We need our own flexible shaft coupling for the motor and pump sets we build. The ones we buy either want grease that nobody gives them, or they develop play and hammer when the pump reverses. Ours should be stiff in twist, free of play in both directions, and run five years without lubrication. Figure on 2,000 a year, at no more than 90 euros each to make.

Both shafts are 48 mm (k6 or m6) with a 14 x 9 key to DIN 6885-1. It has to carry 280 Nm all day and 500 Nm for a moment at start, at up to 3,000 rpm. Our base plates aren't perfect: the shafts can sit 0.8 degrees out of line, or 0.6 mm off sideways, and warming up moves them 0.8 mm together or apart. Those three never reach their full values together. The existing guard leaves a space 100 mm across and 150 mm long for everything that turns. Keep it under 2 kg, because it hangs on the pump's bearings. The rooms are indoors, sometimes damp, up to 60 °C.

Two things from the service people. They want to change whatever part flexes without shifting the motor or the pump. And if that part ever breaks, nothing heavy may get thrown about inside the guard.

On our side there are presses, welding, CNC lathes and mills, sheet cutting, grinding and a small assembly bench. Suppliers nearby do castings, forgings, plastics, heat treatment, plating and springs, and we buy standard hardware from the usual dealers.

---

**What has to bend, and what must not**

The brief asks for stiffness in twist and softness in every other direction. I rate the coupling at 320 Nm, with a brief peak of 560 Nm, to keep a reserve over the 280 and 500 Nm asked.

A gear coupling carries this easily but needs grease and has play between its teeth. A rubber or plastic element needs no grease, but it winds up under torque and wears loose. Thin steel discs, bolted alternately to one side and the other, have neither fault: torque pulls along the disc while misalignment bends it out of its plane.

One pack of discs can tilt but can't take a sideways offset. Two packs with a spacer between them can, like a cardan shaft. I allow each pack 1 degree and 0.5 mm along the shaft. With the pack centres 46.5 mm apart, the offset is 46.5 x tan 1° = 0.81 mm.

The spacer is 40 mm long. At 60 mm the coupling would be 153 mm long and too big for the guard. At 30 mm the offset would still do, but the screws could not be withdrawn, as shown below.

**Six screws on a 74 mm circle**

Each pack has six screws, three to each flange. An M6 screw of class 12.9, tightened to 18 Nm with oiled thread, gives about 17 kN. On dry steel with friction 0.2, three screws at 37 mm radius hold 3 x 0.2 x 17,000 x 0.037 = 377 Nm without slip. Four screws a pack, two to each flange, would hold only 252 Nm, under the continuous load, and with the coating described next 2 x 0.4 x 17,000 x 0.037 x cos 45° = 356 Nm, under the start's 500. Eight would shorten the free links from 26.5 to about 18 mm, and the same axial travel would bend them 2.2 times as hard.

A larger circle would help friction, but flanges of 100 mm add about 0.36 kg and take the coupling past 2 kg. I settle on 88 mm flanges, 6.5 mm thick.

Bare steel would thus slip at each 500 Nm start. The sleeves' collars are therefore to be coated with diamond-filled nickel where they sit on the flanges, for a friction of at least 0.4; the model doesn't have this yet. That holds 523 Nm even with 20% less preload. Above it the joint may slip until the screw's shank bears. The shank is therefore ground to h6 in reamed 6.1 mm holes, with at most 0.024 mm of play in each. With friction ignored, the peak puts 560,000 / 37 / 3 = 5,045 N on each shank, or 173 MPa in shear, and 200 MPa if the pulled disc sides carry everything. A standard M6 screw would rattle in these holes, so this one is special: cold headed, thread rolled, hardened and ground.

**Where the heads go**

Heads standing in the gap between flanges would need 7.5 mm more on each side of the discs. That is 15 mm per pack and makes the coupling 163 mm long, too much for the guard. Instead each head lies free in an 11.8 mm hole in the opposite flange. Reamed and large holes therefore alternate every 60 degrees, and the gap stays at 6.5 mm. If a pack breaks, the heads should catch in these holes and hold the spacer.

The tightest place is the 11 mm washer under the head. The radius under the head should centre it, but I allow for the full 0.25 mm that its bore leaves round the shank. 1 degree of tilt moves it another 0.09 mm. Of the 0.4 mm around it, about 0.06 mm remains. Errors of hole position and washer size must fit into that, which is still to be worked out.

The large holes leave 1.1 mm of flange at the rim and 0.1 mm beside the 62 mm hub body, so the bolt circle can hardly move either way.

**Discs thin enough to bend, thick enough to push**

Each disc is a rounded hexagon of hard-rolled 301 stainless, 0.3 mm thick, six to a pack. Stainless matters because a rust pit in so thin a part starts a crack.

At rated torque each pushed side of the pack carries up to 2,883 / (2 cos 30°) = 1,665 N. Six clamped strips 13 mm wide and 26.5 mm long buckle at about 1,870 N. Seven discs of 0.25 mm would buckle at about 1,270 N. Four discs of 0.45 mm would raise the bending stress by half. I estimate that stress at ±420 MPa for 1 degree with 0.3 mm discs, against a fatigue limit near 550, so thicker discs fail too.

At the peak the pushed sides bow, as they would have to carry 2,913 N. The pulled ones can then carry everything: 5,045 / cos 30° over 13.04 x 1.8 mm is 248 MPa.

At 24,000 discs a year, a compound die blanks the outline and all holes in one stroke, which keeps the holes in place from disc to disc. Polishing takes off the burrs.

**A pack that comes out in one piece**

Loose discs would be miserable to stack between two machines. Six collared sleeves, entered from alternate sides, carry the discs. A ring is pressed on each, and the sleeve's end is flared into a taper in the ring. Collar and ring are each 2.35 mm high, which centres the 1.8 mm stack in the gap. Their clamping faces are flat to 10.5 mm and crowned beyond, so no edge bears on the bending disc. Both are turned from heat-treated 42CrMo4 bar. The collar is then to be coated on its seat only, so that the sleeve's bore keeps its fit.

The flare leaves the ring a narrow seat. A head directly on it would press with about 825 MPa. A hard stamped washer spreads this to about 390 MPa on average.

**Hubs and spacer**

The 62 mm hub body just lets a nut turn beside it. With a 48 mm bore and a keyway 3.8 mm deep, only 2.4 mm of wall remains at the keyway's corners. I estimate up to 540 MPa there at the peak with the tightest shaft. That calls for 42CrMo4 with a yield of at least 650 MPa. I turn the hubs from tube bought quenched and tempered, so nothing distorts in a furnace afterwards. The set screw sits opposite the keyway, where the wall is 7 mm.

The spacer's tube, 62 by 54 mm, sees only 28 MPa in shear at the peak. Alloy steel would be wasted there, so the cost aim picks C45. Its waist takes out 0.65 kg; without it the coupling would weigh 2.4 kg.

The hubs, each with its set screw and a half key, and the spacer are balanced singly to grade G 6.3. At 3,000 rpm that allows 6.3 / 314 = 0.02 mm between centre of mass and axis. Metal comes off by shallow drilling into the flange rims, midway between screws. The brief lists no balancing machine, so a balancing shop does this.

Lock nuts to ISO 7041 and flat-point set screws are bought.

**Assembly, and getting a pack out again**

Each pack is built on a pinned fixture: three sleeves, six discs, the other three sleeves, rings, then flaring. The hubs go on their shafts, and each pack is bolted to its hub with three inner screws. The spacer goes onto the first half and gets three outer screws through the hub's large holes. The second half then slides up along the axis, because its heads have to enter the spacer, and gets its own three. The contact faces are degreased first.

The spacer's two hole patterns are 60 degrees apart. With an outer screw removed, a 5 mm hexagon bit, 5.8 mm over its corners, passes through the empty sleeve and the 6.1 mm hole to the inner head at the other end. An inner screw must back out 21.5 mm to free the pack, and the waist gives 26 mm. A 30 mm spacer would give 16. For refitting, the inner screws are first laid back in the spacer's large holes, so that everything goes in sideways.

**Check against the brief**

- Continuous 280 Nm without play: not shown yet. Bare faces hold 377 Nm by calculation, but with 20% less preload only 302 Nm, 8% over on an assumed friction. Friction on real faces is to be tested, and the stiffness in twist calculated. The keys must be fitted tight, or play starts there.
- Peak 500 Nm: missed as modelled, as the bare collars give way at 377 Nm and play starts. Coated ones, still to be drawn and then tested for play and strength, are calculated to hold 3 x 0.4 x 13,600 x 0.037 x cos 30° = 523 Nm without slip, even with 20% less preload and the pulled sides carrying everything. The coating's friction of 0.4 must be proven on samples before release, and with it the discs' own grip, at 0.2 on each of two faces. If the coating falls short, the joints may slip within their 0.024 mm fits. If the discs' grip does, the discs may slide by the 0.08 mm or so that their 7.8 mm holes leave round the sleeves. Shanks and pulled disc sides hold 560 Nm by calculation, but the pushed sides bow at each such start. The stress and twist this brings must be known before release; if the discs can't take it, the pack has to be redesigned.
- Shafts: the sizes are met, with 48 mm H7 bores and 14 mm DIN keyways. A key over the full hub sees 500,000 / 24 / (40 x 3.5) = 149 MPa, to be checked against the key's steel.
- 0.8 degrees: the movement is there, 1 degree even if one pack takes it all. Whether the discs last at that tilt is to be tested.
- 0.6 mm sideways: the movement is there, 0.81 mm. It tilts each pack 0.74 degrees, so disc life is to be tested here too.
- 0.8 mm along: the movement is there, 1.0 mm over two packs. The bending stress it adds to tilt and torque has yet to be calculated.
- Space: met, 88 mm across of 100 and 133 mm long of 150.
- Mass: met, 1.75 kg of 2.
- 3,000 rpm: to be tested on the assembled coupling; hubs and spacer are balanced singly.
- Damp rooms up to 60 °C: the heat is met, as the nylon in the nuts and the set screws' locking patches stand about 120 °C. Rust on the bare steel is to be tested.
- Five years: to be tested. Nothing needs grease, but fatigue margin is small at full tilt, and fretting at the clamps would use it up. Fitters should align to a quarter of a degree, but the 0.8 asked still stands: discs that fail there need a new shape.
- Pack change with the machines in place: to be tested on a set. The screws have the travel they need, but a 100 mm bit needs about 67 mm free behind a hub to get in. Whether the sets have that room must be asked.
- Catching a broken pack: to be tested.
- 90 euros: not costed; quotes have to come first. Pre-treated tube, the C45 spacer, stamped discs and bought nuts serve it. The balancing and a plating step for 24,000 sleeves a year weigh against it.

Some awkward points remain. Inner screws need a long bit, and the nuts take only an open spanner. Clamped faces must stay dry. Hubs and spacer are only oiled for storage, so they'll brown in a damp room. That stays open: they need a finish that spares the clamped faces, or the buyer's word that browning will do.

design.py (build123d, millimetres) builds the pieces and their assembly, and ends with product, the parts list, where each made piece names the folder of its shop programs. Its other words: bodies: what moves as one, the first standing still; joins: how the copies of a body hold; joints: a tree, each at 0 in the pose drawn; flexible: thin and springy; order: each copy with the way it comes from, and how far; show: about six seconds of the product at work; stands: false if it is held, hung or bolted down; mounted: what a wall, door or bench holds; set: formed after fitting; spins: how it spins; part_of: the larger machine; yearly: how many are made in a year; spec: the ratings, loads, sizes and flows of such a product.

FILE: design.py
"""Double disc flexible shaft coupling: two keyed hubs, a spacer and two disc packs."""
from math import cos, radians, sin, sqrt, tan

from build123d import *


# Flanges, alike on hubs and spacer
FLANGE_D, FLANGE_T = 88, 6.5
BODY_D = 62
ROOT_R, EDGE = 0.5, 0.3
BOLTS, BOLT_CIRCLE = 6, 74
BOLT_STEP = 360 / BOLTS
FIT_D = 6.1  # H7, for the screws' shanks; a 5 mm hexagon bit passes through
CLEAR_D = 11.8  # clears a screw's head

# Hub
HUB_L = 40
BORE_D, BORE_EDGE = 48, 0.5  # H7, for a 48 m6 shaft
KEY_W, KEY_DEPTH, KEY_R = 14, 3.8, 0.4  # keyway DIN 6885-1, P9, for a key 14 x 9; at the standard's full depth
SET_D, SET_L, POINT_D = 6, 6, 4  # set screw ISO 4026, whose flat point spares the shaft; opposite the keyway where the wall is thick
SET_Z = HUB_L / 2

# Spacer
SPACER_L = 40
SPACER_BORE = 54

# Disc pack
GAP = 6.5
DISCS, DISC_T = 6, 0.3  # strip sold hard-rolled to 1500 MPa; thinner discs would buckle at the rated torque
DISC_CORNER_R = 6
DISC_OPENING, DISC_HOLE = 50, 7.8  # pierced to size; collar and ring grip the discs by friction
STACK = DISCS * DISC_T
COLLAR_H = (GAP - STACK) / 2
SEAT_D = 11  # collar and ring, on the side away from the discs
LIP_D, LIP_T = 12, 0.65
CLAMP_D, LIP_R = 10.5, 2  # the lip is flat this far, then crowned, so that no edge bears on the discs
LIP_DROP = LIP_R - sqrt(LIP_R**2 - ((LIP_D - CLAMP_D) / 2) ** 2)
RELIEF_R = 0.5  # relief groove behind the lip, down to the clamping diameter
RING_BORE = 7.7  # H7
SLEEVE_D = RING_BORE + 0.02  # press fit in the ring
SLEEVE_L = GAP - 0.2  # ends below the ring's face
UNDERCUT_R = 0.1  # at the foot of the sleeve, so that the first disc lies flat
LEAD_L, LEAD_ANGLE = 0.2, 25  # lead-in on the sleeve and in the ring
LEAD = LEAD_L * tan(radians(LEAD_ANGLE))
TAPER_L, TAPER_ANGLE = 1.2, 10  # in the ring, takes the sleeve's flared end

# Fitted screw, class 12.9, with the head of ISO 4762 M6; 18 Nm on the oiled thread gives 17 kN.
# Pack faces, collars, rings and discs are degreased and bolted up dry: friction carries the rated torque, the shanks a peak.
THREAD_D, PITCH = 6, 1
SCREW_L, THREAD_L, TIP = 23, 9.5, 0.5
SHANK_D, SHANK_L = FIT_D - 0.005, 12.5  # ground h6, a push fit in sleeve and flange
BLANK_D, STEP_L = THREAD_D - 0.65 * PITCH, 0.5  # run-out between shank and rolled thread
HEAD_D, HEAD_H, HEAD_R, HEAD_EDGE, NECK_R = 10, 6, 0.6, 0.2, 0.25
SOCKET_AF, SOCKET_DEPTH = 5.08, 3.3  # for a 5 mm key
WASHER_D, WASHER_BORE, WASHER_T = 11, 6.6, 1.5  # spring-hard, 44 HRC; its bore clears the neck's radius
NUT_AF, NUT_HEX, NUT_H, CROWN_D, CROWN_R = 10, 5.4, 8, 9.6, 1  # ISO 7041; drawn in one with its nylon insert

# Ratings
TORQUE, PEAK = 320, 1.75  # Nm, and the brief peak as a multiple of it
TILT, FLOAT = 1, 0.5  # degrees and mm for each pack, not both in full at once
SCREW_FORCE = 1000 * PEAK * TORQUE / (BOLT_CIRCLE / 2) / (BOLTS / 2)

AXIS_Z = FLANGE_D / 2
PACK_X = (SPACER_L + GAP) / 2
HUB_X = SPACER_L / 2 + GAP
LOW = (Align.MIN, Align.MIN)
UP = (Align.CENTER, Align.CENTER, Align.MIN)
DOWN = (Align.CENTER, Align.CENTER, Align.MAX)


def flange_holes(z, start):
    """Three large holes from the angle start, and three reamed ones between them."""
    with BuildSketch(Plane.XY.offset(z)) as holes:
        with PolarLocations(BOLT_CIRCLE / 2, BOLTS // 2, start):
            Circle(CLEAR_D / 2)
        with PolarLocations(BOLT_CIRCLE / 2, BOLTS // 2, start + BOLT_STEP):
            Circle(FIT_D / 2)
    return holes.sketch


def corners(sketch, d):
    """The corners of a half section that lie on the diameter d, lowest first."""
    return sketch.vertices().filter_by(lambda v: abs(v.X - d / 2) < 1e-6).sort_by(Axis.Y)


def make_hub():
    """Pack face on z = 0, keyway toward +x."""
    with BuildPart() as hub:
        with BuildSketch(Plane.XZ) as section:
            with Locations((BORE_D / 2, 0)):
                Rectangle((FLANGE_D - BORE_D) / 2, FLANGE_T, align=LOW)
                Rectangle((BODY_D - BORE_D) / 2, HUB_L, align=LOW)
            root, end = corners(section, BODY_D)[-2:]
            fillet(root, ROOT_R)
            chamfer([end, *corners(section, FLANGE_D)], EDGE)
            chamfer(corners(section, BORE_D), BORE_EDGE)
        revolve(axis=Axis.Z)
        extrude(flange_holes(0, 0), FLANGE_T + ROOT_R, mode=Mode.SUBTRACT)
        with BuildSketch():
            RectangleRounded(BORE_D / 2 + KEY_DEPTH, KEY_W, KEY_R, align=(Align.MIN, Align.CENTER))
        extrude(amount=HUB_L, mode=Mode.SUBTRACT)
        with BuildSketch(Plane.YZ):
            with Locations((0, SET_Z)):
                Circle(SET_D / 2)
        extrude(amount=-BODY_D / 2, mode=Mode.SUBTRACT)
    return hub.part


def make_spacer():
    """From z = 0 to its length; the two hole patterns are one step apart."""
    with BuildPart() as spacer:
        with BuildSketch(Plane.XZ) as section:
            with Locations((SPACER_BORE / 2, 0)):
                Rectangle((FLANGE_D - SPACER_BORE) / 2, SPACER_L, align=LOW)
            with Locations((BODY_D / 2, FLANGE_T)):
                Rectangle(FLANGE_D / 2, SPACER_L - 2 * FLANGE_T, align=LOW, mode=Mode.SUBTRACT)
            fillet(corners(section, BODY_D), ROOT_R)
            chamfer(corners(section, FLANGE_D) + corners(section, SPACER_BORE), EDGE)
        revolve(axis=Axis.Z)
        extrude(flange_holes(0, 0), FLANGE_T + ROOT_R, mode=Mode.SUBTRACT)
        extrude(flange_holes(SPACER_L, BOLT_STEP), -FLANGE_T - ROOT_R, mode=Mode.SUBTRACT)
    return spacer.part


def make_disc():
    with BuildPart() as disc:
        with BuildSketch():
            RegularPolygon(BOLT_CIRCLE / 2, BOLTS)
            offset(amount=DISC_CORNER_R)
            Circle(DISC_OPENING / 2, mode=Mode.SUBTRACT)
            with PolarLocations(BOLT_CIRCLE / 2, BOLTS):
                Circle(DISC_HOLE / 2, mode=Mode.SUBTRACT)
        extrude(amount=DISC_T)
    return disc.part


def collar_section():
    """Half section of a collar or ring: seat on z = 0, relief groove, crowned lip toward the discs."""
    relief = COLLAR_H - LIP_T - RELIEF_R
    with BuildSketch() as section:
        with BuildLine():
            crown = TangentArc((CLAMP_D / 2, COLLAR_H), (LIP_D / 2, COLLAR_H - LIP_DROP), tangent=(1, 0))
            Polyline(crown @ 1, (LIP_D / 2, relief), (SEAT_D / 2, relief), (SEAT_D / 2, 0), (0, 0), (0, COLLAR_H), crown @ 0)
        make_face()
        with Locations((CLAMP_D / 2 + 2 * RELIEF_R, relief)):
            SlotOverall(4 * RELIEF_R, 2 * RELIEF_R, mode=Mode.SUBTRACT)
    return section.sketch


def make_sleeve(flare=TAPER_ANGLE):
    """Collar on z = 0; the far end is flared into the ring once the discs are on."""
    knee, slope = GAP - TAPER_L, tan(radians(flare))
    spread = (SLEEVE_L - knee) * slope
    with BuildPart() as sleeve:
        with BuildSketch(Plane.XZ):
            add(collar_section())
            Polygon((0, 0), (SLEEVE_D / 2, 0), (SLEEVE_D / 2, knee), (SLEEVE_D / 2 + spread - LEAD_L * slope, SLEEVE_L - LEAD_L),
                    (SLEEVE_D / 2 + spread - LEAD, SLEEVE_L), (0, SLEEVE_L), align=None)
            Polygon((0, 0), (FIT_D / 2, 0), (FIT_D / 2, knee), (FIT_D / 2 + spread, SLEEVE_L), (0, SLEEVE_L), align=None, mode=Mode.SUBTRACT)
            with Locations((SLEEVE_D / 2, COLLAR_H + UNDERCUT_R)):
                Circle(UNDERCUT_R, mode=Mode.SUBTRACT)
        revolve(axis=Axis.Z)
    return sleeve.part


def make_ring():
    """Seat and taper on z = 0, lead-in at the lip."""
    mouth = RING_BORE / 2 + TAPER_L * tan(radians(TAPER_ANGLE))
    with BuildPart() as ring:
        with BuildSketch(Plane.XZ):
            add(collar_section())
            Polygon((0, 0), (mouth, 0), (RING_BORE / 2, TAPER_L), (RING_BORE / 2, COLLAR_H - LEAD_L),
                    (RING_BORE / 2 + LEAD, COLLAR_H), (0, COLLAR_H), align=None, mode=Mode.SUBTRACT)
        revolve(axis=Axis.Z)
    return ring.part


def make_fitted_screw():
    """Underside of the head on z = 0, shank toward -z."""
    with BuildPart() as screw:
        with BuildSketch(Plane.XZ) as section:
            Rectangle(HEAD_D / 2, HEAD_H, align=LOW)
            Polygon((0, 0), (0, -SCREW_L), (BLANK_D / 2, -SCREW_L), (BLANK_D / 2, -SHANK_L - STEP_L), (SHANK_D / 2, -SHANK_L), (SHANK_D / 2, 0), align=None)
            with Locations((0, -SCREW_L)):
                Rectangle(THREAD_D / 2, THREAD_L, align=LOW)
            fillet(corners(section, HEAD_D)[-1], HEAD_R)
            fillet(corners(section, HEAD_D)[0], HEAD_EDGE)
            fillet(corners(section, SHANK_D)[-1], NECK_R)
            chamfer(corners(section, THREAD_D)[0], TIP)
        revolve(axis=Axis.Z)
        with BuildSketch(Plane.XY.offset(HEAD_H)):
            RegularPolygon(SOCKET_AF / 2, 6, major_radius=False)
        extrude(amount=-SOCKET_DEPTH, mode=Mode.SUBTRACT)
    return screw.part


def make_washer():
    with BuildPart() as washer:
        Cylinder(WASHER_D / 2, WASHER_T, align=UP)
        Hole(WASHER_BORE / 2)
    return washer.part


def make_lock_nut():
    tip = NUT_AF / 2 / cos(radians(30))
    bevel = (tip - CROWN_D / 2) * tan(radians(30))
    with BuildPart() as nut:
        with BuildSketch(Plane.XZ) as section:
            Polygon((0, 0), (CROWN_D / 2, 0), (tip, bevel), (tip, NUT_HEX - bevel), (CROWN_D / 2, NUT_HEX), (CROWN_D / 2, NUT_H), (0, NUT_H), align=None)
            fillet(corners(section, CROWN_D)[-1], CROWN_R)
        revolve(axis=Axis.Z)
        with BuildSketch():
            RegularPolygon(tip, 6)
        extrude(amount=NUT_H, mode=Mode.INTERSECT)
        Hole(THREAD_D / 2)
    return nut.part


def make_set_screw():
    with BuildPart() as screw:
        Cylinder(SET_D / 2, SET_L, align=DOWN)
        chamfer(screw.edges().sort_by(Axis.Z)[0], (SET_D - POINT_D) / 2)
        with BuildSketch():
            RegularPolygon(SET_D / 4, 6, major_radius=False)
        extrude(amount=-0.4 * SET_L, mode=Mode.SUBTRACT)
    return screw.part


# Places: the pieces' z runs along the shafts, and their x points up
SHAFT_LINE = Plane((0, 0, AXIS_Z), x_dir=(0, 0, 1), z_dir=(1, 0, 0)).location
FLIP = Rot(180, 0, 0)
HUB_TURN = (BOLT_STEP, 0)  # the keyways' angles from the top
HUBS = [SHAFT_LINE * Rot(0, 0, turn) * way * Pos(0, 0, HUB_X) for turn, way in zip(HUB_TURN, (FLIP, Rot()))]
PACKS = [SHAFT_LINE * Pos(0, 0, x) for x in (-PACK_X, PACK_X)]
# A screw joint starts on the flange that it clamps, z toward the head; every other one is turned round
JOINTS = [pack * Rot(0, 0, k * BOLT_STEP) * Pos(BOLT_CIRCLE / 2, 0, 0) * Rot(180 * (k % 2), 0, 0) * Pos(0, 0, -GAP / 2) for pack in PACKS for k in range(BOLTS)]

if __name__ == "__main__":
    hub, spacer, disc, sleeve, ring = make_hub(), make_spacer(), make_disc(), make_sleeve(), make_ring()
    screw, washer, nut, set_screw = make_fitted_screw(), make_washer(), make_lock_nut(), make_set_screw()
    assembly = Compound(children=[
        *[place * hub for place in HUBS],  # Hub
        SHAFT_LINE * Pos(0, 0, -SPACER_L / 2) * spacer,  # Spacer-1
        *[pack * Pos(0, 0, k * DISC_T - STACK / 2) * disc for pack in PACKS for k in range(DISCS)],  # Disc
        *[joint * sleeve for joint in JOINTS],  # Sleeve
        *[joint * Pos(0, 0, GAP) * FLIP * ring for joint in JOINTS],  # Ring
        *[joint * Pos(0, 0, GAP) * washer for joint in JOINTS],  # Washer
        *[joint * Pos(0, 0, GAP + WASHER_T) * screw for joint in JOINTS],  # Fitted screw
        *[joint * Pos(0, 0, -FLANGE_T) * FLIP * nut for joint in JOINTS],  # Lock nut
        *[place * Pos(-BORE_D / 2 - SET_L, 0, SET_Z) * Rot(0, -90, 0) * set_screw for place in HUBS],  # Set screw
    ])


def copies(names, numbers):
    return [f"{name}-{n}" for name in names for n in numbers]


def put(name, numbers, way, travel):
    return {"put": copies([name], numbers), "from": way, "travel": travel}


LEFT, RIGHT = [-1, 0, 0], [1, 0, 0]
JOINT_PIECES = ["Sleeve", "Ring", "Washer", "Fitted screw", "Lock nut"]
# Screw joints by the flange that they clamp, and the discs of each pack
ON_HUB_1, ON_SPACER_1, ON_SPACER_2, ON_HUB_2 = [1, 3, 5], [2, 4, 6], [7, 9, 11], [8, 10, 12]
DISCS_1, DISCS_2 = range(1, DISCS + 1), range(DISCS + 1, 2 * DISCS + 1)


def radial(angle, length=1):
    return [0, -length * sin(radians(angle)), length * cos(radians(angle))]


def half_steps(n, discs, on_hub, on_spacer, out, back):
    """A pack is built on its sleeves and bolted to hub n; out points to the hub, back to the spacer."""
    pack = [{"put": copies(["Sleeve"], on_hub)}, *[put("Disc", [k], back, 10) for k in discs],
            put("Sleeve", on_spacer, back, 10), put("Ring", on_hub, back, 10), put("Ring", on_spacer, out, 10)]
    return [{"group": f"pack {n}", "steps": pack}, {"put": [f"Hub-{n}"]}, put("Set screw", [n], radial(HUB_TURN[n - 1] + 180), 10),
            {"put": [f"@pack {n}"], "from": back, "travel": 10},
            put("Washer", on_hub, back, 10), put("Fitted screw", on_hub, back, SCREW_L + 5), put("Lock nut", on_hub, out, HUB_L)]


def spacer_steps(numbers, out, back):
    """Screws go in through the hub's large holes; their nuts come in sideways between the spacer's flanges."""
    nuts = [{"put": [f"Lock nut-{n}"], "path": [[10 * v for v in back], radial((n - 1) * BOLT_STEP, 20)]} for n in numbers]
    return [put("Washer", numbers, out, HUB_L + 5), put("Fitted screw", numbers, out, HUB_L + SCREW_L), *nuts]


def pack_joints(name, first, second, x, discs):
    """A pack works as the cross of a cardan joint: it tilts about both diameters, and gives along the shafts."""
    common = {"at": [x, 0, AXIS_Z], "flexes": f"Disc-{discs[DISCS // 2]}"}
    return [{"name": name, "type": "turn-slide", "on": first, "moves": name, "axis": RIGHT, "about": [0, 1, 0],
             "range": {"turn": [-TILT, TILT], "slide": [-FLOAT, FLOAT]}, **common},
            {"name": f"{name} sideways", "type": "hinge", "on": name, "moves": second, "axis": [0, 0, 1], "range": [-TILT, TILT], **common}]


def offset_running(spin):
    """Turned so far with the shafts offset in parallel: the two packs tilt opposite ways, about a line that stands still."""
    tilt, sideways = round(TILT * cos(radians(spin)), 3), round(-TILT * sin(radians(spin)), 3)
    return {"spin": spin, "first pack.turn": tilt, "first pack sideways": sideways, "second pack.turn": -tilt, "second pack sideways": -sideways}


product = {
    "name": "Double disc flexible shaft coupling",
    "yearly": 2000,
    "pieces": {
        "Hub": {"folder": "hub", "material": "alloy steel 42CrMo4", "finish": "steel"},  # from tube that is sold quenched and tempered, 30 HRC
        "Spacer": {"folder": "spacer", "material": "steel C45", "finish": "steel"},
        "Disc": {"folder": "disc", "material": "stainless spring steel 301", "finish": "stainless steel", "flexible": True},
        "Sleeve": {"folder": "sleeve", "material": "alloy steel 42CrMo4", "finish": "steel", "set": True},
        "Ring": {"folder": "ring", "material": "alloy steel 42CrMo4", "finish": "steel"},
        "Fitted screw": {"folder": "fitted_screw", "material": "alloy steel 42CrMo4", "finish": "blackened steel",
                         "threads": [{"male": True, "d": THREAD_D, "pitch": PITCH, "from": [0, 0, -SCREW_L], "to": [0, 0, THREAD_L - SCREW_L]}]},
        "Washer": {"folder": "washer", "material": "spring steel", "finish": "blackened steel"},
        "Lock nut": {"bought": "nylon-insert lock nut ISO 7041 M6, class 12", "material": "steel", "finish": "zinc steel", "grams": 3,
                     "threads": [{"male": False, "d": THREAD_D, "pitch": PITCH, "from": [0, 0, 0], "to": [0, 0, NUT_HEX]}]},
        "Set screw": {"bought": f"flat-point set screw ISO 4026 M{SET_D}x{SET_L}, 45H, with locking patch DIN 267-28", "material": "steel", "finish": "blackened steel", "grams": 0.9,
                      "threads": [{"male": True, "d": SET_D, "pitch": PITCH, "from": [0, 0, 0], "to": [0, 0, -SET_L]}]},
    },
    "bodies": {
        "driving hub": ["Hub-1", "Set screw-1", *copies(JOINT_PIECES, ON_HUB_1)],
        "first pack": copies(["Disc"], DISCS_1),  # each disc is clamped to a hub at three corners and to the spacer at the other three
        "spacer": ["Spacer-1", *copies(JOINT_PIECES, ON_SPACER_1 + ON_SPACER_2)],
        "second pack": copies(["Disc"], DISCS_2),
        "driven hub": ["Hub-2", "Set screw-2", *copies(JOINT_PIECES, ON_HUB_2)],
    },
    "joins": [[f"Sleeve-{n}", f"Ring-{n}", how] for n in range(1, 2 * BOLTS + 1) for how in ("press", "stake")],
    "joints": [*pack_joints("first pack", "driving hub", "spacer", -PACK_X, DISCS_1), *pack_joints("second pack", "spacer", "driven hub", PACK_X, DISCS_2)],
    "spins": {"axis": RIGHT, "at": [0, 0, AXIS_Z]},  # it turns on the two machines' shafts
    # Between installed machines a long hexagon bit reaches each inner head through the empty joint in line with it, while an open
    # spanner holds the nut: so the six inner screws are tightened first and drawn last, and no machine is moved to change a pack.
    "order": [
        *half_steps(1, DISCS_1, ON_HUB_1, ON_SPACER_1, LEFT, RIGHT),
        put("Spacer", [1], RIGHT, 15),
        *spacer_steps(ON_SPACER_1, LEFT, RIGHT),
        {"group": "driven half", "steps": half_steps(2, DISCS_2[::-1], ON_HUB_2, ON_SPACER_2, RIGHT, LEFT)},
        {"put": ["@driven half"], "from": RIGHT, "travel": 15},
        *spacer_steps(ON_SPACER_2, RIGHT, LEFT),
    ],
    "show": [
        {"move": {"first pack.slide": FLOAT, "second pack.slide": FLOAT}, "seconds": 0.5},  # end float
        {"move": {"first pack.slide": -FLOAT, "second pack.slide": -FLOAT}, "seconds": 0.5},
        {"move": {"first pack.slide": 0, "second pack.slide": 0, "first pack.turn": TILT, "second pack.turn": TILT}, "seconds": 0.7},  # angular misalignment
        {"move": offset_running(0), "seconds": 0.7},
        *[{"move": offset_running(spin), "seconds": 0.3, "steady": True} for spin in range(60, 721, 60)],
    ],
    "stands": False,
    "mounted": ["Hub-1"],  # each hub is keyed and set-screwed to a shaft; only the driving one is named
    "part_of": "motor and pump set",
    "spec": {
        "size": [2 * (HUB_X + HUB_L), FLANGE_D, FLANGE_D],
        "mates": [["Hub-1", f"keyed hub {BORE_D}"], ["Hub-2", f"keyed hub {BORE_D}"]],
        "grams": 1750,
        # the peak torque, shared by the three screws of the driven hub
        "loads": [{"on": f"Fitted screw-{n}", "newtons": round(SCREW_FORCE), "way": radial((n - 1) * BOLT_STEP + 90)} for n in ON_HUB_2],
    },
}
